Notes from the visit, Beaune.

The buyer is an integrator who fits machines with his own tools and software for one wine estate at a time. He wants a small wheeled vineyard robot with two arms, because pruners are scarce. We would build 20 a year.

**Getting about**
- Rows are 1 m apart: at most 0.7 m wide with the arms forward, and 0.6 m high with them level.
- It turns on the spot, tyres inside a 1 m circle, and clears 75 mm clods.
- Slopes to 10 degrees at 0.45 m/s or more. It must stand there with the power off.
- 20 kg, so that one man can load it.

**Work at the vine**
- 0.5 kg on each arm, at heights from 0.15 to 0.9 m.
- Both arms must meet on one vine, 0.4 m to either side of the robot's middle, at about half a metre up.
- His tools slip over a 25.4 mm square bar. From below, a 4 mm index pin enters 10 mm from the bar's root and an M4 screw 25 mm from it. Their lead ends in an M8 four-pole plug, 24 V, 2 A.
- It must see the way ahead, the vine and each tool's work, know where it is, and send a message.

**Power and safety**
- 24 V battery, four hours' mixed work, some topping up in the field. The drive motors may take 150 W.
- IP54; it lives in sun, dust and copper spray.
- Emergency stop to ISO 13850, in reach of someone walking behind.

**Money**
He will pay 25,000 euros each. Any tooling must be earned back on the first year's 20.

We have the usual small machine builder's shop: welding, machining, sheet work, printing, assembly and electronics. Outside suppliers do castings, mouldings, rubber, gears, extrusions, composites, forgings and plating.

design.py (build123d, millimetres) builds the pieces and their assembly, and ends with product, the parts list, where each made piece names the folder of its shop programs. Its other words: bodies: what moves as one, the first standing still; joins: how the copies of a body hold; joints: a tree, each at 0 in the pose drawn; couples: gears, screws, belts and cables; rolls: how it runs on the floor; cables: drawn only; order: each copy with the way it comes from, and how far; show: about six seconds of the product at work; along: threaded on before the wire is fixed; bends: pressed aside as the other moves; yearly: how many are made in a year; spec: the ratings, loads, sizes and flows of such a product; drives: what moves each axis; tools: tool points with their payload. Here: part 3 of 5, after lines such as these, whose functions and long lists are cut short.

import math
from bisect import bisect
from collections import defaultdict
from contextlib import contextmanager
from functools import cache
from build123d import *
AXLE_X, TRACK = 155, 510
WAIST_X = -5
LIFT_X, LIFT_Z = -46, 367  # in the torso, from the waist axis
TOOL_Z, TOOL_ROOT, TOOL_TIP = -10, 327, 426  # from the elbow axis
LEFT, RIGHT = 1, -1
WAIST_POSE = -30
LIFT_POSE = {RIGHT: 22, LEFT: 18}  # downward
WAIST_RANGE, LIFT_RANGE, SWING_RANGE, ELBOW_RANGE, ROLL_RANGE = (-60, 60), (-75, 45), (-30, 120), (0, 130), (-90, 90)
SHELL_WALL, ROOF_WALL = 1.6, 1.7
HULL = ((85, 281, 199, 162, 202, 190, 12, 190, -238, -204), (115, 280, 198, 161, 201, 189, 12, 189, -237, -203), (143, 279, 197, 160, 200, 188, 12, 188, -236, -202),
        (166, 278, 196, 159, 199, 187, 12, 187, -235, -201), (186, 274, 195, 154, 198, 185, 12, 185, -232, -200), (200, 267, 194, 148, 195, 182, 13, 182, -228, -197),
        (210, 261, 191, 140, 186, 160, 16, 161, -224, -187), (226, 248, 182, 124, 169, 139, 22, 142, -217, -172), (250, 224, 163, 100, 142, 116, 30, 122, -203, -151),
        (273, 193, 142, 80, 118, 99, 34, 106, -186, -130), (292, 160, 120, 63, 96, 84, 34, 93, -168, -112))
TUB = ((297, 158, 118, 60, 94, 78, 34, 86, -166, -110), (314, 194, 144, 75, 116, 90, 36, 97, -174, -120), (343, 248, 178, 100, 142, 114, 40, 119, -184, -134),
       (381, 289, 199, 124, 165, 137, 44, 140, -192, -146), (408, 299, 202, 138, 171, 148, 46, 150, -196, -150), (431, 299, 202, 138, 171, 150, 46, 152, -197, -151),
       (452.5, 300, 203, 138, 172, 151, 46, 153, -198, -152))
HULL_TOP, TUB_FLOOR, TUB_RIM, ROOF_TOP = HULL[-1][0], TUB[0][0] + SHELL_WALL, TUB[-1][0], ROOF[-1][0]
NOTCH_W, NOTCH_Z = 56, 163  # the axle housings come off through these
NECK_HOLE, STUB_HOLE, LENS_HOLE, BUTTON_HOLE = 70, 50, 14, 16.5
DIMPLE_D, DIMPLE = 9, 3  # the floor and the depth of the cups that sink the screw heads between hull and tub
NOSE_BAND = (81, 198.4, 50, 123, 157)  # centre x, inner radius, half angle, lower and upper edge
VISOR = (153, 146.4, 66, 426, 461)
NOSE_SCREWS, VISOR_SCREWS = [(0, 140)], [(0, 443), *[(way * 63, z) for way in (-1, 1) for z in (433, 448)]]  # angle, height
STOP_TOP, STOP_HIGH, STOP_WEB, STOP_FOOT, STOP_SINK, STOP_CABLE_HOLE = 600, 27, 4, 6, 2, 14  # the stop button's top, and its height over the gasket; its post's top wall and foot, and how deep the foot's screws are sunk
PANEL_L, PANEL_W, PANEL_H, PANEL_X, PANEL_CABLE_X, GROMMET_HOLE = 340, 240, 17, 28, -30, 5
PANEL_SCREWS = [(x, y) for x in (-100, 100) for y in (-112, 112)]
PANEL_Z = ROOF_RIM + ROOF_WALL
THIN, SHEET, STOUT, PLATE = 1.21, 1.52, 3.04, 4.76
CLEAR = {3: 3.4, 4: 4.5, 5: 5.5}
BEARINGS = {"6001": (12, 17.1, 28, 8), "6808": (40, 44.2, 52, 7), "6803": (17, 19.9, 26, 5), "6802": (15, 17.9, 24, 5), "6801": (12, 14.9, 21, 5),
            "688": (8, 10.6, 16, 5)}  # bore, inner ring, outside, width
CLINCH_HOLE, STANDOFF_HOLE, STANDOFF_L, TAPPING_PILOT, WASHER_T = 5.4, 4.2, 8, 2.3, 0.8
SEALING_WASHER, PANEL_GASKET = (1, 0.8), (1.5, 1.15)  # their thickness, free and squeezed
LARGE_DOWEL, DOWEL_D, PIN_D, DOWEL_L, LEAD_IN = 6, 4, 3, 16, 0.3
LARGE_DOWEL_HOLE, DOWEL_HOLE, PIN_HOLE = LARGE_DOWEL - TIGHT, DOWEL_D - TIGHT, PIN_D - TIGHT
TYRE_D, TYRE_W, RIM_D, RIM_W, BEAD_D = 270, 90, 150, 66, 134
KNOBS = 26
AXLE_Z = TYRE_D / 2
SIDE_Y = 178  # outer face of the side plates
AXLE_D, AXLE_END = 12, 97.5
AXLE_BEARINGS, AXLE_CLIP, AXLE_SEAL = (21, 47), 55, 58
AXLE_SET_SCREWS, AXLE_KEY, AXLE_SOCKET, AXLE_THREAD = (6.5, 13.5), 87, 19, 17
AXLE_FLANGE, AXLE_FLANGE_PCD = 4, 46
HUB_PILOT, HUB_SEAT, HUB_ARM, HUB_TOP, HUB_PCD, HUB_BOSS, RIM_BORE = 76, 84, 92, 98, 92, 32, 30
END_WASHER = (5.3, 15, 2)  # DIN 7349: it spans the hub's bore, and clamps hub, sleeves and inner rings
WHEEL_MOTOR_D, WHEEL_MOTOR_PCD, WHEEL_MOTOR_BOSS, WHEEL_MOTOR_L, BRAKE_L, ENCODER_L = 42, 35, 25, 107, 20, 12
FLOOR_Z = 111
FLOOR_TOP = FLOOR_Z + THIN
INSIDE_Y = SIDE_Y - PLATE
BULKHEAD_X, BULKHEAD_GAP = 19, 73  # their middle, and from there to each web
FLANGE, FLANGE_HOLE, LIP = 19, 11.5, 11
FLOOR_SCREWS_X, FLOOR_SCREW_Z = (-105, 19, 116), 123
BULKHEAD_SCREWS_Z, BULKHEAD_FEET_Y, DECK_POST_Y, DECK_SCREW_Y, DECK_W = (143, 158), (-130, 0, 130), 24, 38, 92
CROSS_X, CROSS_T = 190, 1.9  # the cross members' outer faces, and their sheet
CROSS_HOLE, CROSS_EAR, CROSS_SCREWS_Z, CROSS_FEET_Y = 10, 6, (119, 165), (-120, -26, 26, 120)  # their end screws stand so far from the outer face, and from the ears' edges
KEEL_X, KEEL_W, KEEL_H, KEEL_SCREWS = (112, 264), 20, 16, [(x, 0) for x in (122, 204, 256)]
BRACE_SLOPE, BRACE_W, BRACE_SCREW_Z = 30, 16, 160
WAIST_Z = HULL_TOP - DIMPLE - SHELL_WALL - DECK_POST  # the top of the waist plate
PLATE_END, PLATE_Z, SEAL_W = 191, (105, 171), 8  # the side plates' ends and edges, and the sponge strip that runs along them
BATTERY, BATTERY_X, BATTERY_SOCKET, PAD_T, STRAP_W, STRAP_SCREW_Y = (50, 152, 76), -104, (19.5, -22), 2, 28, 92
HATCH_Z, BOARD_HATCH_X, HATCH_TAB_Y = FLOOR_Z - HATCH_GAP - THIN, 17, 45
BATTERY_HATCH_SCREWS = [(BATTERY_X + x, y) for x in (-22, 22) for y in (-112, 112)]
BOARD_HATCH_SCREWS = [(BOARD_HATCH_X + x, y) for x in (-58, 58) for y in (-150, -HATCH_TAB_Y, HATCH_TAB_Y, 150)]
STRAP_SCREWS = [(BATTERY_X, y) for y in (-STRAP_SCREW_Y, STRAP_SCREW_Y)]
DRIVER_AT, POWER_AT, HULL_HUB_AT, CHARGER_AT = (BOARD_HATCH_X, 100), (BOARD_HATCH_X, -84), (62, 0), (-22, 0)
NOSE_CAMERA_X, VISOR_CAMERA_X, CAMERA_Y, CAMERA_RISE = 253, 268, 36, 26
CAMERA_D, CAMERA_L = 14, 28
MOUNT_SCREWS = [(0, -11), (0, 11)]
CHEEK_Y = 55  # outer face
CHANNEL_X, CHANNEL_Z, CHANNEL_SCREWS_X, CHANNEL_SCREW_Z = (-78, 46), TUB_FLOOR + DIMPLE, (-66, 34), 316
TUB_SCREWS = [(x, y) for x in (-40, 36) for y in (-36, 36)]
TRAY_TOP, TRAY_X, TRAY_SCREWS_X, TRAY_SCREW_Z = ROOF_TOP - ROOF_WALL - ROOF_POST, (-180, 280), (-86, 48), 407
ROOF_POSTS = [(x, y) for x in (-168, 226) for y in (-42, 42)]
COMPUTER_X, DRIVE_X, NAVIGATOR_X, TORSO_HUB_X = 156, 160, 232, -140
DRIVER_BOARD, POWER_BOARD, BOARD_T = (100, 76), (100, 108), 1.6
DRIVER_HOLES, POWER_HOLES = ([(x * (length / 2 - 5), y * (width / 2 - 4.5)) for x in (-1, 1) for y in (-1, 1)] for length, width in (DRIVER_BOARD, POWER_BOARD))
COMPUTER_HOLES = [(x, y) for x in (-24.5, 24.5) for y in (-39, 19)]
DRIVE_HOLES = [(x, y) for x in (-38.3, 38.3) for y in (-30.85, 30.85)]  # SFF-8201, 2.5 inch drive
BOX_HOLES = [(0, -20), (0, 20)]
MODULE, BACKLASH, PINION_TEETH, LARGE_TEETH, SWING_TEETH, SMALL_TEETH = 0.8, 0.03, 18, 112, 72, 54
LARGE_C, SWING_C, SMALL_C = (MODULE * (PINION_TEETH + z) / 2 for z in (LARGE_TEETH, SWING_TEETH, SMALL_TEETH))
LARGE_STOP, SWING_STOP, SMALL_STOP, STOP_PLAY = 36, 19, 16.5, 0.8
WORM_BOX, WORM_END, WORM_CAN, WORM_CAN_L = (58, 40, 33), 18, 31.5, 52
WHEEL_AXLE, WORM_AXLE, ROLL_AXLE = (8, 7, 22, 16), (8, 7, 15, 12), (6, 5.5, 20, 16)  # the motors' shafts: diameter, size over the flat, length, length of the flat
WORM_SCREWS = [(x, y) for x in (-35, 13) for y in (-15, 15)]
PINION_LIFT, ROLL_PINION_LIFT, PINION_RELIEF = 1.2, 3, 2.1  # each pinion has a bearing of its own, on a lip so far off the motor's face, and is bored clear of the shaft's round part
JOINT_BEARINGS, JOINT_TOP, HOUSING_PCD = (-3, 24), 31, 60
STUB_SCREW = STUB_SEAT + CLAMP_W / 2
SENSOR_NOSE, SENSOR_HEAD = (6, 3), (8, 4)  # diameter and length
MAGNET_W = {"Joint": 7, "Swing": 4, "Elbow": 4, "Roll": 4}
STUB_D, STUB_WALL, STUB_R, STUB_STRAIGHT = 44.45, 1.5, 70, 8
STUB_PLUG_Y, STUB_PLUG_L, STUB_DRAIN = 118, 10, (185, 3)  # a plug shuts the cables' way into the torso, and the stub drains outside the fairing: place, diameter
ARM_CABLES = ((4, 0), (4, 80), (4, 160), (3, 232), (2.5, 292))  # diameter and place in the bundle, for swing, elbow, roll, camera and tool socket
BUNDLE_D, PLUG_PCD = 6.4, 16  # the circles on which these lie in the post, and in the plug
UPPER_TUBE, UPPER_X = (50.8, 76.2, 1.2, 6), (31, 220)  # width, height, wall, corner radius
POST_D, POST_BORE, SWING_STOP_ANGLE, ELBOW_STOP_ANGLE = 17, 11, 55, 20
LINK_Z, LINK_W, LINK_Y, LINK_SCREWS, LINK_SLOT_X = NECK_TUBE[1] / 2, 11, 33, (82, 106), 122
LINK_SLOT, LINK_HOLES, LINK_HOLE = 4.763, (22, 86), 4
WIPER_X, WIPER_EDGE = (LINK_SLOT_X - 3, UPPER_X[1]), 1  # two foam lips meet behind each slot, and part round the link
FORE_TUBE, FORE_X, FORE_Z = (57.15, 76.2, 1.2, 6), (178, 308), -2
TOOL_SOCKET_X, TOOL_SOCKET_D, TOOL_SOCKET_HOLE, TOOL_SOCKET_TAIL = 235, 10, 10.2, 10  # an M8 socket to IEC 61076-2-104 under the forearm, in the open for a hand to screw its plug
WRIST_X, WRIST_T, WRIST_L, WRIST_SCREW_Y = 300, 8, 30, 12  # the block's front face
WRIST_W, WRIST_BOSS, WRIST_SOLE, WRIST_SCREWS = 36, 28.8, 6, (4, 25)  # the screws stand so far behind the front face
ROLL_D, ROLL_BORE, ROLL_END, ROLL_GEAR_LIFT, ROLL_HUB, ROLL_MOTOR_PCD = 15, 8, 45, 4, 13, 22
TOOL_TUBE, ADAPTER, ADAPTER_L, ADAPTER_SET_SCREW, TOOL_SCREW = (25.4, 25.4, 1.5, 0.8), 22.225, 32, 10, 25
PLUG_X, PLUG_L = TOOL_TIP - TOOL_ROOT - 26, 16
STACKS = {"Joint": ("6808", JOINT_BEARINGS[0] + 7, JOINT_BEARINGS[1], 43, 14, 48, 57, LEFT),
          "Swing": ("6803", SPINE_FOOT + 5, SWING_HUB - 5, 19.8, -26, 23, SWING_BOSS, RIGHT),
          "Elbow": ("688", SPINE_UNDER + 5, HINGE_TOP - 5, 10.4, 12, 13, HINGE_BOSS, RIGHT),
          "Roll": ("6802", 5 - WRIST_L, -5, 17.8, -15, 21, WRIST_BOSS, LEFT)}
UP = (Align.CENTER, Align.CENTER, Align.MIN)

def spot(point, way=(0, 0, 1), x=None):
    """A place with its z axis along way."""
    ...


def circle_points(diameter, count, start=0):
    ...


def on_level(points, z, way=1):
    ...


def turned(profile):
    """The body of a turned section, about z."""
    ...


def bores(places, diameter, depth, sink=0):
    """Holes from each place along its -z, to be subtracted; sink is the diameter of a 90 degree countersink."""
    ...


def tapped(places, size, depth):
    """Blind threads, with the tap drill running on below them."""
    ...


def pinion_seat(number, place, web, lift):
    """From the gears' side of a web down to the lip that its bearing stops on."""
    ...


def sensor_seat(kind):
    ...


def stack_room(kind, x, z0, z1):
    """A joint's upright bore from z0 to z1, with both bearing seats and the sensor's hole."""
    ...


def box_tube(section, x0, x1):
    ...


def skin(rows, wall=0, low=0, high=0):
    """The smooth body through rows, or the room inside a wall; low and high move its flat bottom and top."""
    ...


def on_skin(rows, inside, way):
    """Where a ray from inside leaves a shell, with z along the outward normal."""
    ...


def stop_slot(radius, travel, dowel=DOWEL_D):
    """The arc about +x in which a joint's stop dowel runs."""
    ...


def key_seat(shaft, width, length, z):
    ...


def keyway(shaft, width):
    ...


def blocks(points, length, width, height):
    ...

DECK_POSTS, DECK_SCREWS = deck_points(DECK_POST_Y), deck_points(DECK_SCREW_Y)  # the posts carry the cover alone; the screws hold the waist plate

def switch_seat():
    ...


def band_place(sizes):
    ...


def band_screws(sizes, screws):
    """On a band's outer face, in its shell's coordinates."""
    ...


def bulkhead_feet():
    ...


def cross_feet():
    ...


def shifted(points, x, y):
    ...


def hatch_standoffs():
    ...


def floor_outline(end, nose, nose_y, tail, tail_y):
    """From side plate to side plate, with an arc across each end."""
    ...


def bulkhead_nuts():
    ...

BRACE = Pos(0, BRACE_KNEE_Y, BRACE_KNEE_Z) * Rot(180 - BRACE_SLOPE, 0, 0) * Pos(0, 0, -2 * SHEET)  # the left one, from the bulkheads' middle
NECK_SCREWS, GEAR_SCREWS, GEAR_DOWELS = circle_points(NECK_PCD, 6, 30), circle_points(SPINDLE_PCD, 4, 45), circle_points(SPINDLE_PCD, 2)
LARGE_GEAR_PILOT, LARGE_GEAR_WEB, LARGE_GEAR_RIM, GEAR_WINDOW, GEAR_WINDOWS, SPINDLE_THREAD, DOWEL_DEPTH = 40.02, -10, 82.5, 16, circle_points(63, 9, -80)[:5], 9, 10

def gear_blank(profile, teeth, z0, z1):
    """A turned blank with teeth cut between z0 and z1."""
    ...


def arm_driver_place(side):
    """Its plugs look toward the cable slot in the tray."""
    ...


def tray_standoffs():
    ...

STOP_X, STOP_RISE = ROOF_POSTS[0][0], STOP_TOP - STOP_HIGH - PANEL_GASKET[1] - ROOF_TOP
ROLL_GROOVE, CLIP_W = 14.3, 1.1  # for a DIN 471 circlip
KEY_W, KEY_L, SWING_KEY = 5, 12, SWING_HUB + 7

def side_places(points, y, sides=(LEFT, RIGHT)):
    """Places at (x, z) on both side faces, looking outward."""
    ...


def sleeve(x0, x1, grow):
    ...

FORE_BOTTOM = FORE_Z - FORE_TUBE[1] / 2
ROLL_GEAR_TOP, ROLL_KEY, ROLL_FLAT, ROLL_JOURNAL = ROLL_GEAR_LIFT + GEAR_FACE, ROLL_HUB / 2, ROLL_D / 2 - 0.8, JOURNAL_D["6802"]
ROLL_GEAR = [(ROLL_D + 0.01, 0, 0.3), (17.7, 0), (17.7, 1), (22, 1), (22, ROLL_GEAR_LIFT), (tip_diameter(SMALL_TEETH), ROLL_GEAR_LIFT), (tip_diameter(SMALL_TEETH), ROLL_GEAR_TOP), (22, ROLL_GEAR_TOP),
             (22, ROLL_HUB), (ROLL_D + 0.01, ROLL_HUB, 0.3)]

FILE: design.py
ROLL_SHAFT = [(ROLL_BORE, -WRIST_L - 3, 0.8), (17.7, -WRIST_L - 3, 0.4), (17.7, -WRIST_L), (ROLL_JOURNAL, -WRIST_L), (ROLL_JOURNAL, ROLL_HUB), (ROLL_GROOVE, ROLL_HUB), (ROLL_GROOVE, ROLL_HUB + CLIP_W),
              (ROLL_JOURNAL, ROLL_HUB + CLIP_W), (ROLL_JOURNAL, ROLL_END, 0.8), (ROLL_BORE, ROLL_END, 0.5)]  # 6802 seats, DIN 471 groove
WRIST_FOOT = FORE_BOTTOM + FORE_TUBE[2] - TOOL_Z

ROLL_SET_SCREW, ROLL_FLAT_W = TOOL_ROOT - WRIST_X + ADAPTER_SET_SCREW, 6.35
ADAPTER_BORE, ADAPTER_DEPTH, ADAPTER_WAY = ROLL_D + 0.03, WRIST_X + ROLL_END - TOOL_ROOT, POST_BORE
ADAPTER_THREADS = [spot((way * ADAPTER / 2, 0, z), (way, 0, 0)) for way, z in ((1, ADAPTER_SET_SCREW), (-1, TOOL_SCREW))]
ADAPTER_INDEX = spot((-ADAPTER / 2, 0, ADAPTER_SET_SCREW), (-1, 0, 0))
TOOL_HOLES = on_level([(ADAPTER_SET_SCREW, 0)], TOOL_TUBE[1] / 2) + on_level([(ADAPTER_SET_SCREW, 0), (TOOL_SCREW, 0)], -TOOL_TUBE[1] / 2, -1)
ROLL_MOTOR_PILOT = (16.1, 2.1)
WRIST_HOLES = [(shifted(circle_points(ROLL_MOTOR_PCD, 4, 45), SMALL_C, 0), CLEAR[3]), ([(-SMALL_STOP, 0)], DOWEL_HOLE)]
WRIST_THREADS = [spot((WRIST_FOOT, y, -behind), (-1, 0, 0)) for behind in WRIST_SCREWS for y in (-WRIST_SCREW_Y, WRIST_SCREW_Y)]


def make_wrist_block():
    """A plate for the motor, a boss for the bearings, and a sole that is screwed to the tube's floor at four corners."""
    half = WRIST_W / 2
    with BuildPart() as block:
        with BuildSketch():
            Polygon((WRIST_FOOT, -half), (WRIST_FOOT + WRIST_SOLE, -half), (0, -WRIST_BOSS / 2), (SMALL_C, -WRIST_BOSS / 2), (SMALL_C, WRIST_BOSS / 2), (0, WRIST_BOSS / 2), (WRIST_FOOT + WRIST_SOLE, half),
                    (WRIST_FOOT, half), align=None)
            with Locations((SMALL_C, 0)):
                Circle(WRIST_BOSS / 2)
        extrude(amount=-WRIST_T)
        Cylinder(WRIST_BOSS / 2, WRIST_L, align=(Align.CENTER, Align.CENTER, Align.MAX))
        with Locations((WRIST_FOOT, 0, 0)):
            Box(WRIST_SOLE, WRIST_W, WRIST_L, align=(Align.MIN, Align.CENTER, Align.MAX))
        add(stack_room("Roll", 0, -WRIST_L, 0), mode=Mode.SUBTRACT)
        add(pinion_seat("688", Pos(SMALL_C, 0, 0), WRIST_T, ROLL_PINION_LIFT) + bores(on_level([(SMALL_C, 0)], -WRIST_T, -1), *ROLL_MOTOR_PILOT), mode=Mode.SUBTRACT)
        for points, diameter in WRIST_HOLES:
            add(bores(on_level(points, 0), diameter, WRIST_T), mode=Mode.SUBTRACT)
        add(tapped(WRIST_THREADS[:2], 3, 7) + bores(WRIST_THREADS[2:], 3, WRIST_SOLE), mode=Mode.SUBTRACT)
    return block.part


def make_roll_gear():
    with BuildPart() as gear:
        add(gear_blank(ROLL_GEAR, SMALL_TEETH, ROLL_GEAR_LIFT, ROLL_GEAR_TOP))
        add([Rot(0, 0, 180) * stop_slot(SMALL_STOP, ROLL_RANGE), keyway(ROLL_D, KEY_W)], mode=Mode.SUBTRACT)
    return gear.part


def make_roll_shaft():
    with BuildPart() as shaft:
        add(turned(ROLL_SHAFT))
        add(key_seat(ROLL_D, KEY_W, KEY_L, ROLL_KEY), mode=Mode.SUBTRACT)
        with Locations((ROLL_FLAT, 0, ROLL_SET_SCREW)):
            Box(2, ROLL_D, ROLL_FLAT_W, align=(Align.MIN, Align.CENTER, Align.CENTER), mode=Mode.SUBTRACT)
    return shaft.part


def make_tool_adapter():
    """z = 0 is the tool tube's root."""
    with BuildPart() as adapter:
        Box(ADAPTER, ADAPTER, ADAPTER_L, align=UP)
        add(bores(on_level([(0, 0)], 0, -1), ADAPTER_BORE, ADAPTER_DEPTH, ADAPTER_BORE + 2 * LEAD_IN) + bores(on_level([(0, 0)], 0, -1), ADAPTER_WAY, ADAPTER_L), mode=Mode.SUBTRACT)
        add(bores(ADAPTER_THREADS, 4, ADAPTER / 2) + bores([ADAPTER_INDEX], DOWEL_D, ADAPTER / 2), mode=Mode.SUBTRACT)
    return adapter.part


def make_tool_tube():
    """Along x from its root."""
    with BuildPart() as tube:
        add(box_tube(TOOL_TUBE, 0, TOOL_TIP - TOOL_ROOT))
        add(bores(TOOL_HOLES, CLEAR[4], 2), mode=Mode.SUBTRACT)
    return tube.part


def make_camera_plug():
    with BuildPart() as plug:
        with BuildSketch():
            RectangleRounded(ADAPTER, ADAPTER, 1.5)
            Circle(CAMERA_D / 2 + 0.1, mode=Mode.SUBTRACT)
        extrude(amount=PLUG_L)
        chamfer(plug.edges().filter_by(Plane.XY), 0.3)
    return plug.part


def circuit_board(size, holes):
    with BuildPart() as board:
        with BuildSketch():
            RectangleRounded(*size, 3)
            with Locations(*holes):
                Circle(1.6, mode=Mode.SUBTRACT)
        extrude(amount=BOARD_T)
    return board.part


def make_hull_driver_board():
    return circuit_board(DRIVER_BOARD, DRIVER_HOLES)


def make_arm_driver_board():
    return circuit_board(DRIVER_BOARD, DRIVER_HOLES)


def make_power_board():
    return circuit_board(POWER_BOARD, POWER_HOLES)


def key_socket(across, top, depth):
    with BuildPart() as socket:
        with BuildSketch(Plane.XY.offset(top)):
            RegularPolygon(across / 2, 6, major_radius=False)
        extrude(amount=-depth)
    return socket.part


def shank(size, length):
    return [(size, -length, 0.12 * size), (0, -length)]


def make_button_screw(size, length):
    head, high, key = {3: (5.7, 1.65, 2), 4: (7.6, 2.2, 2.5), 5: (9.5, 2.75, 3)}[size]
    with BuildPart() as screw:
        with BuildSketch(Plane.XZ):
            with BuildLine():
                Polyline((0.21 * head, high), (0, high), (0, -length), (0.38 * size, -length), (size / 2, 0.12 * size - length), (size / 2, 0), (head / 2, 0), (head / 2, 0.15 * high))
                RadiusArc((head / 2, 0.15 * high), (0.21 * head, high), -0.6 * head)
            make_face()
        revolve(axis=Axis.Z)
        add(key_socket(key, high, 0.6 * high), mode=Mode.SUBTRACT)
    return screw.part


def headed(profile, key, depth):
    """A turned fastener with a hexagon socket at the first corner of its profile."""
    with BuildPart() as screw:
        add(turned(profile))
        add(key_socket(key, profile[0][1], depth), mode=Mode.SUBTRACT)
    return screw.part


def make_cap_screw(size, length):
    head = {4: 7, 5: 8.5, 6: 10}[size]
    return headed([(0, size), (head, size, 0.1 * size), (head, 0), (size, 0), *shank(size, length)], size - 1, 0.55 * size)


def make_countersunk_screw():
    return headed([(0, 0), (8.96, 0), (4, -2.48), *shank(4, 10)], 2.5, 1.7)


def make_set_screw(size):
    return headed([(0, 0), (size, 0), *shank(size, size)], size / 2, 0.4 * size)


def make_tapping_screw(length):
    with BuildPart() as screw:
        add(turned([(0, 2.4), (5.5, 2.4, 1), (5.5, 0), (2.9, 0), (2.9, 2.3 - length), (0.6, -length), (0, -length)]))
        add([blocks([(0, 0, 2.4)], 3, 0.7, 2.4), blocks([(0, 0, 2.4)], 0.7, 3, 2.4)], mode=Mode.SUBTRACT)
    return screw.part


def make_ring(inside, outside, width):
    return turned([(inside, 0), (outside, 0), (outside, width), (inside, width)])


def make_dowel(diameter, length):
    return turned([(0, 0), (diameter, 0, 0.4), (diameter, length, 0.4), (0, length)])


def make_spring_pin():
    """As it is fitted; free, it is 3.3 to 3.5 across, and so takes up the offset of two drilled holes."""
    with BuildPart() as pin:
        add(turned([(PIN_D - 1.2, 0), (PIN_D, 0, 0.3), (PIN_D, DOWEL_L, 0.3), (PIN_D - 1.2, DOWEL_L)]))
        add(blocks([(0, PIN_D / 2, DOWEL_L / 2)], 0.36, PIN_D, DOWEL_L), mode=Mode.SUBTRACT)
    return pin.part


def make_clinch_nut():
    return turned([(4, -0.9), (CLINCH_HOLE, -0.9), (CLINCH_HOLE, 0), (7.9, 0), (7.9, 2), (4, 2)])


def make_post(length):
    with BuildPart() as post:
        add([key_socket(7, length, length), turned([(0, 0), (4, 0), *shank(4, 8)])])
        add(bores(on_level([(0, 0)], length), 4, 8), mode=Mode.SUBTRACT)
    return post.part


def make_o_ring(bore, cord):
    with BuildPart() as ring:
        Torus((bore + cord) / 2, cord / 2)
    return ring.part


def make_inner_ring(number):
    bore, land, _, width = BEARINGS[number]
    return turned([(bore, 0, 0.3), (land, 0), (land, width), (bore, width, 0.3)])


def make_outer_ring(number):  # balls and cage are left out
    _, land, outside, width = BEARINGS[number]
    free = land + 0.6 * (outside - land) / 2
    return turned([(land + 0.2, 0.4), (free, 0.4), (free, 0), (outside, 0, 0.3), (outside, width, 0.3), (free, width), (free, width - 0.4), (land + 0.2, width - 0.4)])


def make_circlip(groove, lug, back, thickness):
    """lug and back are negative for a bore."""
    r, eye = groove / 2, abs(lug) / 2
    with BuildPart() as clip:
        with BuildSketch():
            Circle(max(r, r + 0.8 * back))
            Circle(min(r, r + 0.8 * back), mode=Mode.SUBTRACT)
            with PolarLocations(r + 0.52 * lug, 2, -90 - 19, 76):
                Circle(0.94 * eye)
                Circle(0.85, mode=Mode.SUBTRACT)
            Rectangle(abs(lug) * 0.7, groove, align=(Align.CENTER, Align.MAX), mode=Mode.SUBTRACT)
        extrude(amount=thickness)
    return clip.part


def make_post_nut():
    with BuildPart() as nut:
        add(turned([(POST_D, 0), (24, 0), (28, 1.2), (28, 5, 0.3), (POST_D, 5)]))
        with PolarLocations(14, 4, 45):
            Box(4, 4, 10, mode=Mode.SUBTRACT)
    return nut.part


def make_magnet(kind):
    *_, spacer, _, outside, _, _ = STACKS[kind]
    return make_ring(spacer + 0.1, outside, MAGNET_W[kind])


def make_angle_sensor():
    (nose, reach), (head, height) = SENSOR_NOSE, SENSOR_HEAD
    return turned([(0, -reach), (nose, -reach, 0.3), (nose, 0), (head, 0), (head, height, 0.5), (0, height)])


def make_shaft_seal():
    return turned([(28, 0), (28, 7, 0.5), (17.4, 7), (17, 2), (19, 1), (19.5, 5.5), (25.5, 5.5), (25.5, 0)])


def make_grommet():
    bore, outside, t = 3, 8, 1.5
    with BuildPart() as grommet:
        with Locations((0, 0, t / 2), (0, 0, -1.5 * t)):
            Cylinder(outside / 2, t)
        fillet(grommet.edges(), 0.4 * t)
        with Locations((0, 0, -t / 2)):
            Cylinder(GROMMET_HOLE / 2, t)
            Cylinder(bore / 2, 3 * t, mode=Mode.SUBTRACT)
        fillet(grommet.edges().filter_by(GeomType.CIRCLE).filter_by(lambda edge: abs(edge.radius - bore / 2) < 0.01), 0.2 * t)
    return grommet.part


def make_battery_pad():
    """It lines the strap's top and legs, and is drawn at its free thickness."""
    _, length, height = BATTERY
    with BuildPart() as pad:
        with BuildSketch(Plane.YZ.offset(-STRAP_W / 2)):
            with Locations((0, height + PAD_T - 15)):
                RectangleRounded(length + 2 * PAD_T, 30, THIN)
            with Locations((0, height + PAD_T - 18)):
                Rectangle(length + 2 * PAD_T - 6, 30, mode=Mode.SUBTRACT)
        extrude(amount=STRAP_W)
    return pad.part


def make_wiper(thick, high, way):
    """It sticks to an upper arm's wall, or in its corner, and tapers across the slot to the link's middle. x = 0 is the middle of its length."""
    length = WIPER_X[1] - WIPER_X[0]
    with BuildPart() as lip:
        with BuildSketch(Plane.YZ):
            with Locations((UPPER_TUBE[0] / 2 - UPPER_TUBE[2], LINK_Z + STOUT / 2)):
                Polygon(*[(0, 0), (0, way * high), (-thick, way * high), (-thick, way * LINK_SLOT / 2), (-WIPER_EDGE, 0)][::way], align=None)
        extrude(amount=length / 2, both=True)
        add(sleeve(-length, length, -UPPER_TUBE[2]), mode=Mode.INTERSECT)
    return lip.part


def make_stub_plug():
    """It is drawn as the stub squeezes it."""
    with BuildPart() as plug:
        with BuildSketch():
            Circle(STUB_D / 2 - STUB_WALL - 0.05)
            for diameter, angle in ARM_CABLES:
                with PolarLocations(PLUG_PCD / 2, 1, angle):
                    Circle(diameter / 2, mode=Mode.SUBTRACT)
        extrude(amount=STUB_PLUG_L)
    return plug.part


def make_hull_seal():
    """One run of strip: across the floor's ends, low along the side plates, and over each axle."""
    # It is 12.7 thick when free, and is drawn as the cover squeezes it, to between 7 and 9.5
    with BuildPart() as seal:
        with BuildSketch(Plane.XZ):
            with Locations((0, FLOOR_TOP)):
                Rectangle(2 * PLATE_END, SEAL_W, align=UP[1:])
            with Locations((-AXLE_X, FLOOR_TOP), (AXLE_X, FLOOR_TOP)):
                Rectangle(NOTCH_W + 2 * SEAL_W, NOTCH_Z + SEAL_W - FLOOR_TOP, align=UP[1:])
                Rectangle(NOTCH_W, NOTCH_Z - FLOOR_TOP, align=UP[1:], mode=Mode.SUBTRACT)
        extrude(amount=200, both=True)
        Box(600, 2 * SIDE_Y, 600, mode=Mode.SUBTRACT)
        with BuildSketch(Plane.XY.offset(FLOOR_TOP)):
            Rectangle(600, 400)
            add(floor_outline(PLATE_END, 269, 156, -226, 168), mode=Mode.SUBTRACT)
            Rectangle(2 * PLATE_END, 400, mode=Mode.SUBTRACT)
        extrude(amount=SEAL_W)
        add(skin(HULL, SHELL_WALL - 0.8), mode=Mode.INTERSECT)
    return seal.part


def make_roof_seal():
    """A T profile: its web lies in the seam, and its bar laps tub and roof from the inside. It is notched for the visor's nuts, and up to the rim at each lens."""
    outer, wall, inner = (skin(TUB, inset).faces().filter_by(Plane.XY).sort_by(Axis.Z)[-1] for inset in (0.1, SHELL_WALL + 0.1, SHELL_WALL + 3.1))
    with BuildPart() as seal:
        extrude(outer, 3, (0, 0, 1))
        extrude(Pos(0, 0, -6) * wall, 14, (0, 0, 1))
        extrude(Pos(0, 0, -6) * inner, 14, (0, 0, 1), mode=Mode.SUBTRACT)
        add(bores(band_screws(VISOR, VISOR_SCREWS[1:]), 8, 14), mode=Mode.SUBTRACT)
        with Locations(*[(TUB[-1][1], y, TUB_RIM - 0.5) for y in (-CAMERA_Y, CAMERA_Y)]):
            Box(40, LENS_HOLE + 10, 10, align=(Align.CENTER, Align.CENTER, Align.MAX), mode=Mode.SUBTRACT)
    return seal.part


def make_panel_seal():
    """It fills the gap round the panel up to the roof's top, so that no water stands in the well."""
    with BuildPart() as seal:
        with BuildSketch(Plane.XY.offset(ROOF_TOP - PANEL_Z)):
            RectangleRounded(PANEL_L + 7, PANEL_W + 7, 5.5)
            Rectangle(PANEL_L, PANEL_W, mode=Mode.SUBTRACT)
        extrude(amount=-8)
    return seal.part


def make_cable_bush(hole, length):
    return turned([(hole - 1, -length), (hole, -length), (hole, 0), (hole + 3, 0), (hole + 3, 1), (hole - 1, 1, 0.5)])


def make_tyre():
    radius, half, bead, step = TYRE_D / 2, TYRE_W / 2, RIM_W / 2 - 3, 360 / KNOBS
    with BuildPart() as studs:
        with BuildSketch(Plane.XZ):
            Polygon((radius - 9, 24), (radius - 3.5, 25), (radius - 8, 34), (radius - 16, 42), (radius - 25, half - 0.5), (radius - 26, 40), (radius - 15, 32), align=None)
            Polygon((radius - 8, -2), (radius, -2), (radius, -9), (radius - 2, -20), (radius - 10, -19), align=None)
        revolve(axis=Axis.Z, revolution_arc=0.56 * step)
    with BuildPart() as tyre:
        with BuildSketch(Plane.XZ):
            with BuildLine():
                Polyline((RIM_D / 2 + 0.5, bead), (BEAD_D / 2, bead), (BEAD_D / 2, bead - 6), (RIM_D / 2 + 2, bead - 6))
                ThreePointArc((RIM_D / 2 + 0.5, bead), (100, half), (radius - 10, 27))
                RadiusArc((radius - 10, 27), (radius - 5.5, 0), 84)
                ThreePointArc((RIM_D / 2 + 2, bead - 6), (100, half - 4), (radius - 13.5, 25))
                RadiusArc((radius - 13.5, 25), (radius - 9.5, 0), 80)
                mirror(about=Plane.XZ)
            make_face()
        revolve(axis=Axis.Z)
        add([Rot(0, 0, step * (k / 2 + 0.06 + 0.56 * (k % 2))) * Rot(180 * k, 0, 0) * stud for k in range(2 * KNOBS) for stud in studs.solids()])
    return tyre.part


RIM_FACE = HUB_SEAT - (TRACK / 2 - SIDE_Y)


def make_rim():
    half = RIM_W / 2
    side = [(RIM_D, half, 1), (RIM_D, half - 3), (BEAD_D, half - 3), (BEAD_D, half - 14), (123, 8)]
    with BuildPart() as rim:
        add(turned([*side, *[(d, -z, *c) for d, z, *c in side[::-1]], (131, -half, 1), (127, -17), (117, -7), (110, -5), (110, 5), (117, 7), (127, 17), (131, half, 1)]))
        with BuildSketch(Plane.XY.offset(RIM_FACE - 11)):
            Circle(22)
            with PolarLocations(36, 6):
                Rectangle(41, 11)
        extrude(amount=9)
        with Locations(*on_level(circle_points(HUB_PCD, 3), RIM_FACE - 13)):
            Cylinder(7.5, 13, align=UP)
        add(make_ring(RIM_BORE, 40, 11).moved(Pos(0, 0, RIM_FACE - 11)))
        add(bores(on_level([(0, 0)], RIM_FACE), RIM_BORE, 13) + bores(on_level(circle_points(HUB_PCD, 3), RIM_FACE), 5, 13), mode=Mode.SUBTRACT)
    return rim.part


def make_motor_shaft(diameter, flat, length, flat_length, inside=8, thread=0):
    with BuildPart() as shaft:
        add(turned([(0, -inside), (diameter, -inside), (diameter, length, 0.3), (0, length)]))
        with Locations((flat - diameter / 2, 0, length - flat_length)):
            Box(2, diameter, length, align=(Align.MIN, Align.CENTER, Align.MIN), mode=Mode.SUBTRACT)
        if thread:
            add(bores(on_level([(0, 0)], length), 3, thread), mode=Mode.SUBTRACT)
    return shaft.part


MOTOR_THREAD = {"wheel": 7, "worm": 6, "roll": 5}


def planetary_motor(diameter, gearbox, length, back, shaft, boss, pcd, screw, thread):
    """back: the length of the encoder, with the brake if there is one."""
    with BuildPart() as motor:
        add(turned([(shaft + 0.1, 2), (boss, 2), (boss, 0), (diameter, 0, 0.5), (diameter, -gearbox), (diameter - 1, -gearbox), (diameter - 1, -length, 1), (diameter - 6, -length),
                    (diameter - 6, -length - back, 1), (0, -length - back), (0, -8), (shaft + 0.1, -8)]))
        add(bores(on_level(circle_points(pcd, 4, 45), 0), screw, thread), mode=Mode.SUBTRACT)
    return motor.part


def make_wheel_motor():
    return planetary_motor(WHEEL_MOTOR_D, 47, WHEEL_MOTOR_L, ENCODER_L + BRAKE_L, 8, WHEEL_MOTOR_BOSS, WHEEL_MOTOR_PCD, 4, MOTOR_THREAD["wheel"])


ROLL_MOTOR_L = 71


def make_roll_motor():
    return planetary_motor(28, 33, ROLL_MOTOR_L, ENCODER_L, 6, 16, ROLL_MOTOR_PCD, 3, MOTOR_THREAD["roll"])


WORM_PLUG = (WORM_END - WORM_BOX[0] - WORM_CAN_L - ENCODER_L - 2, 18.2, -WORM_BOX[2] / 2)


def make_worm_motor():
    length, width, height = WORM_BOX
    with BuildPart() as motor:
        with BuildSketch():
            with Locations((WORM_END - length / 2, 0)):
                RectangleRounded(length, width, 4.5)
        extrude(amount=-height)
        Cylinder(6.5, 1, align=UP)
        add(spot((WORM_END - length, 0, -height / 2), (-1, 0, 0)) * turned([(0, 0), (WORM_CAN, 0), (WORM_CAN, WORM_CAN_L, 1), (22, WORM_CAN_L), (22, WORM_CAN_L + ENCODER_L, 1), (0, WORM_CAN_L + ENCODER_L)]))
        add(blocks([(WORM_PLUG[0], 12.2, WORM_PLUG[2])], 8, 16.4, 6))
        add(bores(on_level([(0, 0)], 1), 8.1, height + 1) + bores(on_level(WORM_SCREWS, 0), 4, MOTOR_THREAD["worm"]), mode=Mode.SUBTRACT)
    return motor.part


def make_case(length, width, height, holes=()):
    with BuildPart() as case:
        Box(length, width, height, align=UP)
        fillet(case.edges().filter_by(Axis.Z), 3)
        if holes:
            add(bores(on_level(holes, 0, -1), 3, 5.5), mode=Mode.SUBTRACT)
    return case.part


def make_battery():
    """Its socket is on top, beside the strap, and so passes the floor's window."""
    with BuildPart() as battery:
        add([make_case(*BATTERY), blocks([(*BATTERY_SOCKET, BATTERY[2])], 8, 16, 6)])
    return battery.part


HUB_BOX, CHARGER_BOX, NAVIGATOR_BOX, DRIVE_BOX = (30, 56, 14), (46, 56, 22), (28, 56, 16), (100, 69.85, 9.5)


def make_computer():
    with BuildPart() as computer:
        with BuildSketch():
            RectangleRounded(56, 85, 3)
            with Locations(*COMPUTER_HOLES):
                Circle(1.6, mode=Mode.SUBTRACT)
        extrude(amount=BOARD_T)
        add([blocks([(x, 33.5, BOARD_T + 7.5) for x in (-18, 0, 18)], 15, 18, 15), blocks([(0, -10, BOARD_T + 5)], 30, 30, 10)])
    return computer.part


def make_camera():
    return turned([(0, 0), (CAMERA_D, 0, 0.5), (CAMERA_D, CAMERA_L, 0.5), (10, CAMERA_L), (6, CAMERA_L - 2), (0, CAMERA_L - 1)])


PANEL_GLASS, PANEL_BOX_X = PANEL_H - 5.2, -115


def make_panel_frame():
    with BuildPart() as frame:
        Box(PANEL_L, PANEL_W, PANEL_H, align=UP)
        for inset, z0, z1 in ((32, 0, PANEL_H), (16, 1.5, PANEL_H), (3, 1.5, PANEL_H - 1.2)):
            add(blocks([(0, 0, (z0 + z1) / 2)], PANEL_L - inset, PANEL_W - inset, z1 - z0), mode=Mode.SUBTRACT)
        with Locations(*PANEL_SCREWS):
            Cylinder(3.5, 9, align=UP)
            Cylinder(2, 9, align=UP, mode=Mode.SUBTRACT)
    return frame.part


def make_panel_cells():
    with BuildPart() as cells:
        with BuildSketch(Plane.XY.offset(PANEL_GLASS + 4)):
            with GridLocations(35, 53.5, 9, 4):
                Rectangle(33.5, 52)
        extrude(amount=0.2)
    return cells.part


def make_panel_glass():
    with BuildPart() as glass:
        add([blocks([(0, 0, PANEL_GLASS + 2)], PANEL_L - 3, PANEL_W - 3, 4), blocks([(PANEL_BOX_X, 0, PANEL_GLASS - 5)], 50, 60, 10)])
    return glass.part


BUTTON_DEPTH, SOCKET_DEPTH, SOCKET_SEAT = 28, 7.5, -SHELL_WALL - PANEL_GASKET[1] - 0.1


def make_stop_button():
    return turned([(0, STOP_HIGH), (30, STOP_HIGH, 4), (30, 17), (18, 13), (13, 13), (13, 5), (21, 5, 1), (21, 0), (16, 0), (16, -10), (15, -10), (15, -BUTTON_DEPTH), (0, -BUTTON_DEPTH)])


def make_push_button():
    return turned([(0, 2.5), (12, 2.5), (12, 1.8), (21, 1.8, 1), (21, 0), (16, 0), (16, -10), (15, -10), (15, -BUTTON_DEPTH), (0, -BUTTON_DEPTH)])


def make_nut(size, across, height):
    with BuildPart() as nut:
        add(key_socket(across, height, height))
        Cylinder(size / 2, 3 * height, mode=Mode.SUBTRACT)
    return nut.part


def make_lock_nut():
    with BuildPart() as nut:
        add([make_nut(3, 5.5, 2.4), turned([(3, 2.4), (5.2, 2.4), (5.2, 4, 0.4), (3, 4)])])
    return nut.part


def make_socket_shell():
    return turned([(13.2, -SOCKET_DEPTH), (16, -SOCKET_DEPTH), (16, -2.5), (21, -2.5), (21, 0), (16, 0), (16, 11.5, 0.4), (13.2, 11.5)])


def make_socket_insert(poles):
    """Its contacts are sockets, which a finger doesn't reach."""
    with BuildPart() as insert:
        add(turned([(0, -SOCKET_DEPTH), (13.2, -SOCKET_DEPTH), (13.2, 10), (0, 10)]))
        add(bores(on_level(circle_points(8, poles), 10), 1.6 if poles < 4 else 1, 8), mode=Mode.SUBTRACT)
    return insert.part


def make_tool_socket():
    """Its flange bears on z = 0 from inside. Shell, insert and solder cups are one piece."""
    with BuildPart() as socket:
        add(turned([(0, -TOOL_SOCKET_TAIL), (5, -TOOL_SOCKET_TAIL), (5, -7), (TOOL_SOCKET_D, -7), (TOOL_SOCKET_D, -2), (13, -2), (13, 0), (TOOL_SOCKET_D, 0), (TOOL_SOCKET_D, 8, 0.4), (8, 8), (8, 1), (5.4, 1),
                    (5.4, 7.5), (0, 7.5)]))
        add(bores(on_level(circle_points(3.5, 4, 45), 7.5), 1.04, 7), mode=Mode.SUBTRACT)
    return socket.part


# ================================================================ putting it together
PLACES, BODIES, JOINS, JOINTS, COUPLES, DRIVES, BENDS, CABLES = defaultdict(list), {"chassis": []}, [], [], [], [], [], []
BENCHES = [[]]  # the order of assembly, and over it the steps of each group that is being built aside
X, Y, Z = Vector(1, 0, 0), Vector(0, 1, 0), Vector(0, 0, 1)
SIDES = {RIGHT: "right", LEFT: "left"}
HERE, OVER = Location(), Rot(180, 0, 0)


def point(frame, x=0, y=0, z=0):
    return (frame * Pos(x, y, z)).position


def heading(frame, way):
    return point(frame, *way) - frame.position


def listed(vector):
    return [round(value, 4) + 0.0 for value in vector]


def name_copy(piece, body, place):
    PLACES[piece].append(place)
    BODIES.setdefault(body, []).append(f"{piece}-{len(PLACES[piece])}")
    return BODIES[body][-1]


def step(names, frame=None, *moves):
    """moves: the way out of its place, in the frame; none for the first piece on a bench."""
    ways = [heading(frame, move) for move in moves]
    way = {"path": [listed(w) for w in ways]} if len(ways) > 1 else {"from": listed(ways[0].normalized()), "travel": round(ways[0].length, 1)} if ways else {}
    BENCHES[-1].append({"put": names, **way})


def fit(piece, body, place, *moves, **joins):
    """One copy in a step of its own; joins: glue=copy, press=copy and so on."""
    name = name_copy(piece, body, place)
    step([name], place, *moves)
    JOINS.extend([name, other, kind] for kind, other in joins.items())
    return name


def fit_all(piece, body, frame, places, move=Z * 25, **joins):
    return [fit(piece, body, frame * place, move, **joins) for place in places]


def fit_unit(parts, frame, *moves):
    """The parts of one bought unit, each as piece, body, place."""
    names = [name_copy(*part) for part in parts]
    step(names, frame, *moves)
    return names


@contextmanager
def aside(name, frame, *moves):
    BENCHES.append([])
    yield
    steps = BENCHES.pop()
    BENCHES[-1].append({"group": name, "steps": steps})
    step(["@" + name], frame, *moves)


def fit_bearing(number, place, move, shaft_body, seat_body, seat):
    inner, outer = fit_unit([(f"Bearing {number} inner ring", shaft_body, place), (f"Bearing {number} outer ring", seat_body, place)], place, move)
    JOINS.append([outer, seat, "press"])
    return inner


def fit_stack(kind, frame, turning, fixed, seat):
    """Two bearings, pressed in by their outer rings, with the spacer between them, and the sensor. The shaft then slides in."""
    number, low, high, _, level, *_ = STACKS[kind]
    fit_bearing(number, frame * Pos(0, 0, low - BEARINGS[number][3]), Z * -15, turning, fixed, seat)
    with aside(f"{turning} {kind.lower()} spacer", frame, Z * 45):
        spacer = fit(kind + " spacer", turning, frame * Pos(0, 0, low))
        fit(kind + " magnet", turning, frame * Pos(0, 0, level - MAGNET_W[kind] / 2), Z * 30, glue=spacer)
    fit_bearing(number, frame * Pos(0, 0, high), Z * 20, turning, fixed, seat)
    fit("Angle sensor", fixed, frame * sensor_seat(kind), Z * 10, glue=seat)
    return spacer


def hinge(name, on, moves, frame, travel=None, pose=0, way=1, **more):
    """About the frame's z; the range counts from the pose."""
    JOINTS.append({"name": name, "type": "hinge", "on": on, "moves": moves, "at": listed(frame.position), "axis": listed(heading(frame, Z * way)),
                   **({"range": [end - pose for end in travel]} if travel else {}), **more})


# At each axis's motor: N m in steady use and at the driver's current limit, and rpm under load
RATINGS = {"waist": (1.8, 2.9, 32), "lift": (3, 3.5, 32), "swing": (3.5, 3.5, 32), "elbow": (1.8, 2.9, 32), "roll": (0.6, 1.2, 48)}
MESH_EFFICIENCY, MOTORS = 0.95, {}

def fit_drive(joint, body, base, teeth, wheel_angle, way, plate, sense=1, walks=False):
    """A pinion in its bearing, and the gear motor that is pushed into it from behind. base: on the joint's axis at the motor's face, +x toward the motor; way: along z, where its shaft points."""
    roll, rotor, flip = joint.endswith("roll"), joint + " pinion", HERE if way > 0 else OVER
    centre = base * Pos(MODULE * (PINION_TEETH + teeth) / 2, 0, 0)
    case, shaft = centre * Rot(0, 0, 180) * flip, centre * Rot(0, 0, 180 + 180 / PINION_TEETH - wheel_angle * teeth / PINION_TEETH) * flip
    motor, axle, screw, web = ("Roll motor", ROLL_AXLE, "M3x12", WRIST_T) if roll else ("Worm motor", WORM_AXLE, "M4x10", PLATE)
    gear, bearing, lift, holes = ("Roll pinion", "688", ROLL_PINION_LIFT, circle_points(ROLL_MOTOR_PCD, 4, 45)) if roll else ("Pinion", "6801", PINION_LIFT, WORM_SCREWS)
    with aside(rotor, case, Z * 20):
        pinion_name = fit(gear, rotor, shaft * Pos(0, 0, lift))
        JOINS.append([fit_bearing(bearing, case * Pos(0, 0, lift), Z * -15, rotor, body, plate), pinion_name, "press"])
    parts = fit_unit([(motor, body, case), (motor + " shaft", rotor, shaft)], case, Z * -40)
    JOINS.append([pinion_name, parts[1], "glue"])
    fit_all("Button screw " + screw, body, case, on_level(holes, web))
    fit_end_screw(rotor, shaft * Pos(0, 0, axle[2]))
    hinge(rotor, body, rotor, centre, way=sense)
    ratio, (rated, peak, rpm) = teeth / PINION_TEETH, RATINGS[joint.split()[-1]]
    COUPLES.append({"follows": rotor, "drive": joint, "ratio": ratio if walks else -ratio, "between": [pinion_name]})
    DRIVES.append({"joint": joint, "by": parts, "rated": round(rated * ratio * MESH_EFFICIENCY, 1), "peak": round(peak * ratio * MESH_EFFICIENCY, 1), "speed": round(6 * rpm / ratio),
                   "brake": not roll})  # the worms have no brake but lock themselves
    MOTORS[joint] = case
    return COUPLES[-1]["between"]


def fit_end_screw(body, place):
    fit("Link washer", body, place, Z * 25)
    fit("Button screw M3x6", body, place * Pos(0, 0, WASHER_T), Z * 25)


def fit_large_joint(joint, fixed, moving, plate, frame, spindle, turn, stop_angle, sense=1, spindle_turn=0):
    """Housing, bearings, spindle, drive and gear on a plate; turn: the angle of the gear in the frame."""
    gear = frame * Rot(0, 0, turn)
    fit("Large stop dowel", fixed, frame * Rot(0, 0, stop_angle) * Pos(LARGE_STOP, 0, -DOWEL_L), Z * -20, press=plate)
    with aside(joint + " bearings", frame, Z * 20):
        fit_stack("Joint", frame, moving, fixed, fit("Joint housing", fixed, frame))
    fit_all("Button screw M3x12", fixed, frame, on_level(circle_points(HOUSING_PCD, 4, 45), -PLATE, -1))
    mesh = fit_drive(joint, fixed, frame, LARGE_TEETH, turn, -1, plate, sense)
    shaft = fit(spindle, moving, gear * Rot(0, 0, spindle_turn), Z * 50)
    mesh.append(fit("Large gear", moving, gear, Z * -20))
    fit_all("Cap screw M4x12", moving, gear, on_level(GEAR_SCREWS, LARGE_GEAR_WEB, -1))
    fit_all("Gear dowel", moving, gear, on_level(GEAR_DOWELS, LARGE_GEAR_WEB), Z * -20, press=shaft)


def fit_cameras(body, sheet, x, thickness, **joins):
    """sheet: the frame of the sheet's top."""
    for y in (-CAMERA_Y, CAMERA_Y):
        mount = fit("Camera mount", body, sheet * Pos(x, y, 0), Z * 20, **joins)
        fit_all("Tapping screw 2.9x9.5", body, sheet, on_level(shifted(MOUNT_SCREWS, x, y), -thickness, -1))
        fit("Camera", body, sheet * spot((x + 3 - CAMERA_L / 2, y, CAMERA_RISE), X), Z * 30, glue=mount)


def fit_case(piece, body, place, holes, under):
    fit(piece, body, place, Z * 20)
    fit_all("Button screw M3x6", body, place, on_level(holes, -under, -1))


def fit_button(piece, body, seat, wall=SHELL_WALL):
    free, squeezed = PANEL_GASKET
    fit("Panel gasket", body, seat * Pos(0, 0, squeezed - free), Z * 10)
    fit(piece, body, seat * Pos(0, 0, squeezed), Z * 35)
    fit("Panel nut", body, seat * Pos(0, 0, -wall - 2.1), Z * -30)


def fit_band(piece, body, frame, sizes, screws, rows, shell):
    fit(piece, body, frame * band_place(sizes), X * 100, glue=shell)  # a bead of sealant closes the lens holes
    for screw, (angle, z) in zip(band_screws(sizes, screws), screws):
        wall = on_skin(rows, (sizes[0], 0, z), (*circle_points(2, 1, angle)[0], 0))
        fit("Button screw M3x10", body, frame * screw, Z * 15)
        fit("Lock nut", body, frame * screw * OVER * Pos(0, 0, (screw.position - wall.position).length + SHELL_WALL + 0.1), Z * 10)


def fit_sealed_screws(body, frame, points, z, screw="Button screw M4x8"):
    free, squeezed = SEALING_WASHER
    fit_all("Sealing washer", body, frame, on_level(points, z + squeezed - free))
    fit_all(screw, body, frame, on_level(points, z + squeezed))


def fit_board(piece, body, place, holes=DRIVER_HOLES):
    fit(piece, body, place, Z * 20)
    fit_all("Button screw M3x6", body, place, on_level(holes, BOARD_T))


# ---------------------------------------------------------------- chassis
FLOOR, HATCH = Pos(0, 0, FLOOR_Z), Pos(0, 0, HATCH_Z)
HULL_DRIVER, POWER = HATCH * Pos(*DRIVER_AT, STANDOFF_L), HATCH * Pos(*POWER_AT, STANDOFF_L)
WHEELS = {f"{end} {SIDES[side]} wheel": (x, side) for end, x in (("front", AXLE_X), ("rear", -AXLE_X)) for side in SIDES}
WHEEL_TURN = 100
WAIST = Pos(WAIST_X, 0, WAIST_Z)


def wheel_frame(wheel):
    x, side = WHEELS[wheel]
    return spot((x, side * SIDE_Y, AXLE_Z), Y * side, X)


def build_frame():
    floor = fit("Floor", "chassis", FLOOR)
    fit_all("Clinch nut", "chassis", FLOOR, on_level(BATTERY_HATCH_SCREWS + BOARD_HATCH_SCREWS, THIN), press=floor)
    fit_cameras("chassis", FLOOR * Pos(0, 0, THIN), NOSE_CAMERA_X, THIN, glue=floor)  # all that is screwed to the floor is bedded in sealant, which closes the screws' holes
    webs = [Pos(BULKHEAD_X, 0, 0) * Rot(0, 0, turn) * Pos(BULKHEAD_GAP, 0, 0) for turn in (0, 180)]
    for end, web in zip(("front", "rear"), webs):
        with aside(end + " bulkhead", web, Z * 30):
            bulkhead = fit("Bulkhead", "chassis", web, glue=floor)
            fit_all("Clinch nut", "chassis", web, on_level([(FLANGE_HOLE, y) for y in BULKHEAD_FEET_Y], FLOOR_TOP + SHEET), Z * 8, press=bulkhead)
            fit_all("Clinch nut", "chassis", web, on_level(bulkhead_nuts(), WAIST_Z - PLATE - SHEET, -1), Z * 8, press=bulkhead)
    with aside("keel", FLOOR, Z * 30):
        keel = fit("Keel", "chassis", FLOOR * Pos(0, 0, THIN), glue=floor)
        fit_all("Clinch nut", "chassis", FLOOR, on_level(KEEL_SCREWS, 2 * THIN), press=keel)
    crossings = [Rot(0, 0, turn) * Pos(-CROSS_X, 0, 0) for turn in (180, 0)]
    for end, web in zip(("front", "rear"), crossings):
        with aside(end + " cross member", web, Z * 40):
            member = fit("Cross member", "chassis", web, glue=floor)
            fit_all("Clinch nut", "chassis", web, on_level([(FLANGE_HOLE, y) for y in CROSS_FEET_Y], FLOOR_TOP + CROSS_T), Z * 8, press=member)
    fit_all("Button screw M4x6", "chassis", FLOOR, on_level(bulkhead_feet() + cross_feet() + KEEL_SCREWS, 0, -1))
    for side, y in ((RIGHT, -INSIDE_Y), (LEFT, SIDE_Y)):
        fit(f"{SIDES[side].title()} side plate", "chassis", spot((0, y, AXLE_Z), -Y, X), Z * -20 * side)
        fit_all("Button screw M4x6", "chassis", HERE, [spot((x, side * (INSIDE_Y - THIN), FLOOR_SCREW_Z), Y * -side) for x in FLOOR_SCREWS_X])
        for web in webs:
            fit_all("Button screw M4x6", "chassis", HERE, [spot((point(web, FLANGE_HOLE).X, side * (INSIDE_Y - SHEET), z), Y * -side) for z in BULKHEAD_SCREWS_Z])
        for web in crossings:
            for z in CROSS_SCREWS_Z:
                ear = spot((point(web, CROSS_HOLE).X, side * (INSIDE_Y - CROSS_T), z), Y * -side, heading(web, X))
                for piece, rise in (("Plain washer", 0), ("Button screw M4x8", WASHER_T)):
                    fit(piece, "chassis", ear * Pos(0, 0, rise), Z * 16, X * 25, heading(ear.inverse(), Z * 70))


def build_wheel_drive(wheel):
    frame, motor = wheel_frame(wheel), "Braked wheel motor"
    turning = frame * Rot(0, 0, WHEEL_TURN)
    parts = fit_unit([(motor, "chassis", frame * Pos(0, 0, -PLATE)), (motor + " shaft", wheel, turning * Pos(0, 0, -PLATE))], frame, Z * -23, heading(frame.inverse(), Z * 70))
    fit_all("Countersunk screw M4x10", "chassis", frame, on_level(circle_points(WHEEL_MOTOR_PCD, 4, 45), 0))
    fit("Axle", wheel, turning, Z * 25)
    fit_all("Set screw M5x5", wheel, turning, [spot((8, 0, z), X) for z in AXLE_SET_SCREWS], Z * 15)
    housing = fit("Axle housing", "chassis", frame, Z * 110)
    fit_all("Button screw M4x8", "chassis", frame, on_level(circle_points(AXLE_FLANGE_PCD, 4), AXLE_FLANGE))
    fit_bearing("6001", frame * Pos(0, 0, AXLE_BEARINGS[0]), Z * 85, wheel, "chassis", housing)
    fit("Bearing spacer", wheel, turning * Pos(0, 0, AXLE_BEARINGS[0] + 8), Z * 75)
    fit_bearing("6001", frame * Pos(0, 0, AXLE_BEARINGS[1]), Z * 60, wheel, "chassis", housing)
    fit("Bore circlip", "chassis", frame * Pos(0, 0, AXLE_CLIP), Z * 50, snap=housing)
    fit("Shaft seal", "chassis", frame * Pos(0, 0, AXLE_SEAL), Z * 50, press=housing)
    fit("Seal sleeve", wheel, turning * Pos(0, 0, AXLE_CLIP), Z * 50)
    hinge(wheel, "chassis", wheel, frame, way=WHEELS[wheel][1])
    DRIVES.append({"joint": wheel, "by": parts, "rated": 5, "peak": 7, "speed": 222, "brake": True})


def mount_wheel(wheel):
    turning = wheel_frame(wheel) * Rot(0, 0, WHEEL_TURN)
    middle = turning * Pos(0, 0, TRACK / 2 - SIDE_Y)
    fit("Key 4x4x16", wheel, turning * Pos(AXLE_D / 2, 0, AXLE_KEY), X * 15)
    with aside(wheel, turning, Z * 80):
        tyre, _ = fit_unit([("Tyre", wheel, middle), ("Rim", wheel, middle)], middle)
        fit("Hub", wheel, turning * Pos(0, 0, HUB_SEAT), Z * 50)
        fit_all("Cap screw M5x16", wheel, turning, on_level(circle_points(HUB_PCD, 3), HUB_ARM))
    fit("Washer", wheel, turning * Pos(0, 0, HUB_TOP), Z * 20)
    fit("Cap screw M5x16", wheel, turning * Pos(0, 0, HUB_TOP + END_WASHER[2]), Z * 30)
    return [wheel, tyre]


def close_hatches():
    """Boards and battery go in from below, with the cover on."""
    top = HATCH * Pos(0, 0, THIN)

    def fit_hatch(name, screws):
        sheet = fit(name + " hatch", "chassis", HATCH)
        fit_all("Hatch spacer", "chassis", top, on_level(screws, 0), glue=sheet)
        fit(name + " gasket", "chassis", top, Z * 15, glue=sheet)
        return sheet

    with aside("boards", HATCH, Z * -40):
        plate = fit_hatch("Board", BOARD_HATCH_SCREWS)
        fit_all("Standoff", "chassis", HATCH, on_level(hatch_standoffs(), 0), Z * -15, press=plate)
        fit_board("Hull driver board", "chassis", HULL_DRIVER)
        fit_board("Power board", "chassis", POWER, POWER_HOLES)
        fit_case("USB hub", "chassis", top * Pos(*HULL_HUB_AT), BOX_HOLES, THIN)
        fit_case("Solar charger", "chassis", top * Pos(*CHARGER_AT), BOX_HOLES, THIN)
    with aside("battery", HATCH, Z * -85):
        plate, bay = fit_hatch("Battery", BATTERY_HATCH_SCREWS), top * Pos(BATTERY_X, 0, 0)
        fit_all("Clinch nut", "chassis", HATCH, on_level(STRAP_SCREWS, 0, -1), press=plate)
        battery = fit("Battery", "chassis", bay, Z * 20)
        with aside("battery strap", bay, Z * 85):
            strap = fit("Battery strap", "chassis", bay)
            fit("Battery pad", "chassis", bay, Z * -85, glue=strap, clamp=battery)
        fit_all("Button screw M4x6", "chassis", top, on_level(STRAP_SCREWS, THIN))
    fit_all("Button screw M4x8", "chassis", HATCH, on_level(BOARD_HATCH_SCREWS + BATTERY_HATCH_SCREWS, 0, -1))


def close_hull():
    with aside("waist", WAIST, Z * 30):
        plate = fit("Waist plate", "chassis", WAIST)
        fit_large_joint("waist", "chassis", "torso", plate, WAIST, "Waist spindle", WAIST_POSE, 180)
    hinge("waist", "chassis", "torso", WAIST, WAIST_RANGE, WAIST_POSE)
    for side in SIDES:
        fit("Brace", "chassis", Pos(BULKHEAD_X, 0, 0) * Rot(0, 0, 90 - 90 * side) * BRACE, heading(BRACE.inverse(), Z * 30))
        fit("Button screw M4x6", "chassis", spot((BULKHEAD_X, side * (INSIDE_Y - SHEET), BRACE_SCREW_Z), Y * -side), Z * 25)
    fit_all("Cap screw M4x12", "chassis", HERE, on_level(DECK_SCREWS, WAIST_Z + SHEET))
    fit_all("Deck post", "chassis", HERE, on_level(DECK_POSTS, WAIST_Z))
    seal = fit("Hull seal", "chassis", HERE, Z * 200)
    JOINS.extend([seal, piece + "-1", "glue"] for piece in ("Floor", "Left side plate", "Right side plate"))
    with aside("hull cover", HERE, Z * 230):
        cover = fit("Hull cover", "chassis", HERE)
        fit_band("Nose band", "chassis", HERE, NOSE_BAND, NOSE_SCREWS, HULL, cover)
        fit_button("Main switch", "chassis", switch_seat())
    fit_sealed_screws("chassis", HERE, DECK_POSTS, HULL_TOP - DIMPLE)
    fit("Felt ring", "chassis", Pos(WAIST_X, 0, HULL_TOP), Z * 20, glue=cover)


# ---------------------------------------------------------------- torso
TORSO = Pos(WAIST_X, 0, 0) * Rot(0, 0, WAIST_POSE)
TRAY, PANEL = TORSO * Pos(0, 0, TRAY_TOP), TORSO * Pos(PANEL_X, 0, PANEL_Z)
STOP, STOP_SEAT = (TORSO * Pos(STOP_X, 0, ROOF_TOP + rise) for rise in (0, STOP_RISE))
ON_STANDOFFS = TRAY * Pos(0, 0, STANDOFF_L - SHEET)
SOCKETS, CLAMPS = {RIGHT: "Charge socket", LEFT: "Network socket"}, {}


def lift_frame(side):
    return TORSO * spot((LIFT_X, side * CHEEK_Y, LIFT_Z), Y * side, X)


def stub_frame(side):
    return TORSO * Pos(LIFT_X, 0, LIFT_Z) * Rot(0, LIFT_POSE[side], 0)


def clamp_frame(side):
    return stub_frame(side) * spot((0, side * (CHEEK_Y + STUB_SCREW), 0), -Y, X)


def build_tray():
    tray = fit("Tray", "torso", TRAY)
    fit_all("Standoff", "torso", TRAY, on_level(tray_standoffs(), -SHEET), Z * -25, press=tray)
    fit_all("Clinch nut", "torso", TRAY, on_level(ROOF_POSTS, -SHEET, -1), press=tray)
    under = TRAY * Pos(0, 0, -SHEET) * OVER
    fit_all("Rubber washer", "torso", under, on_level(shifted(DRIVE_HOLES, DRIVE_X, 0), 0), glue=tray)
    fit_case("Hard drive", "torso", under * Pos(DRIVE_X, 0, 1.5), DRIVE_HOLES, SHEET + 1.5)
    fit_case("USB hub", "torso", under * Pos(TORSO_HUB_X, 0, 0), BOX_HOLES, SHEET)
    fit_case("Navigator", "torso", TRAY * Pos(NAVIGATOR_X, 0, 0), BOX_HOLES, SHEET)
    fit_cameras("torso", TRAY, VISOR_CAMERA_X, SHEET)
    fit_board("Computer", "torso", ON_STANDOFFS * Pos(COMPUTER_X, 0, 0), COMPUTER_HOLES)
    for side in SIDES:
        fit_board("Arm driver board", "torso", ON_STANDOFFS * arm_driver_place(side))
    fit_all("Roof post", "torso", TRAY, on_level(ROOF_POSTS, 0))


def build_torso_frame():
    bottom = TORSO * Pos(0, 0, CHANNEL_Z)
    channel = fit("Neck channel", "torso", bottom)
    fit_all("Clinch nut", "torso", bottom, on_level(TUB_SCREWS, STOUT), press=channel)
    for side, name in SIDES.items():
        with aside(name + " cheek", TORSO, Z * 30):
            cheek = fit(f"{name.title()} cheek", "torso", TORSO * spot((LIFT_X, side * CHEEK_Y, LIFT_Z), -Y, X))
            fit_large_joint(name + " lift", "torso", name + " stub", cheek, lift_frame(side), "Lift spindle", side * LIFT_POSE[side], 180 + side * sum(LIFT_RANGE) / 2, side, 90 + 90 * side)
            CLAMPS[side] = fit("Stub clamp", name + " stub", clamp_frame(side), Z * -40 * side)
        hinge(name + " lift", "torso", name + " stub", lift_frame(side), LIFT_RANGE, LIFT_POSE[side], side)
        fit_all("Button screw M4x8", "torso", TORSO, side_places([(x, CHANNEL_SCREW_Z) for x in CHANNEL_SCREWS_X], CHEEK_Y + STOUT, [side]))
    with aside("tray", TORSO, Z * 30):
        build_tray()
    fit_all("Button screw M4x6", "torso", TORSO, side_places([(x, TRAY_SCREW_Z) for x in TRAY_SCREWS_X], CHEEK_Y + SHEET))
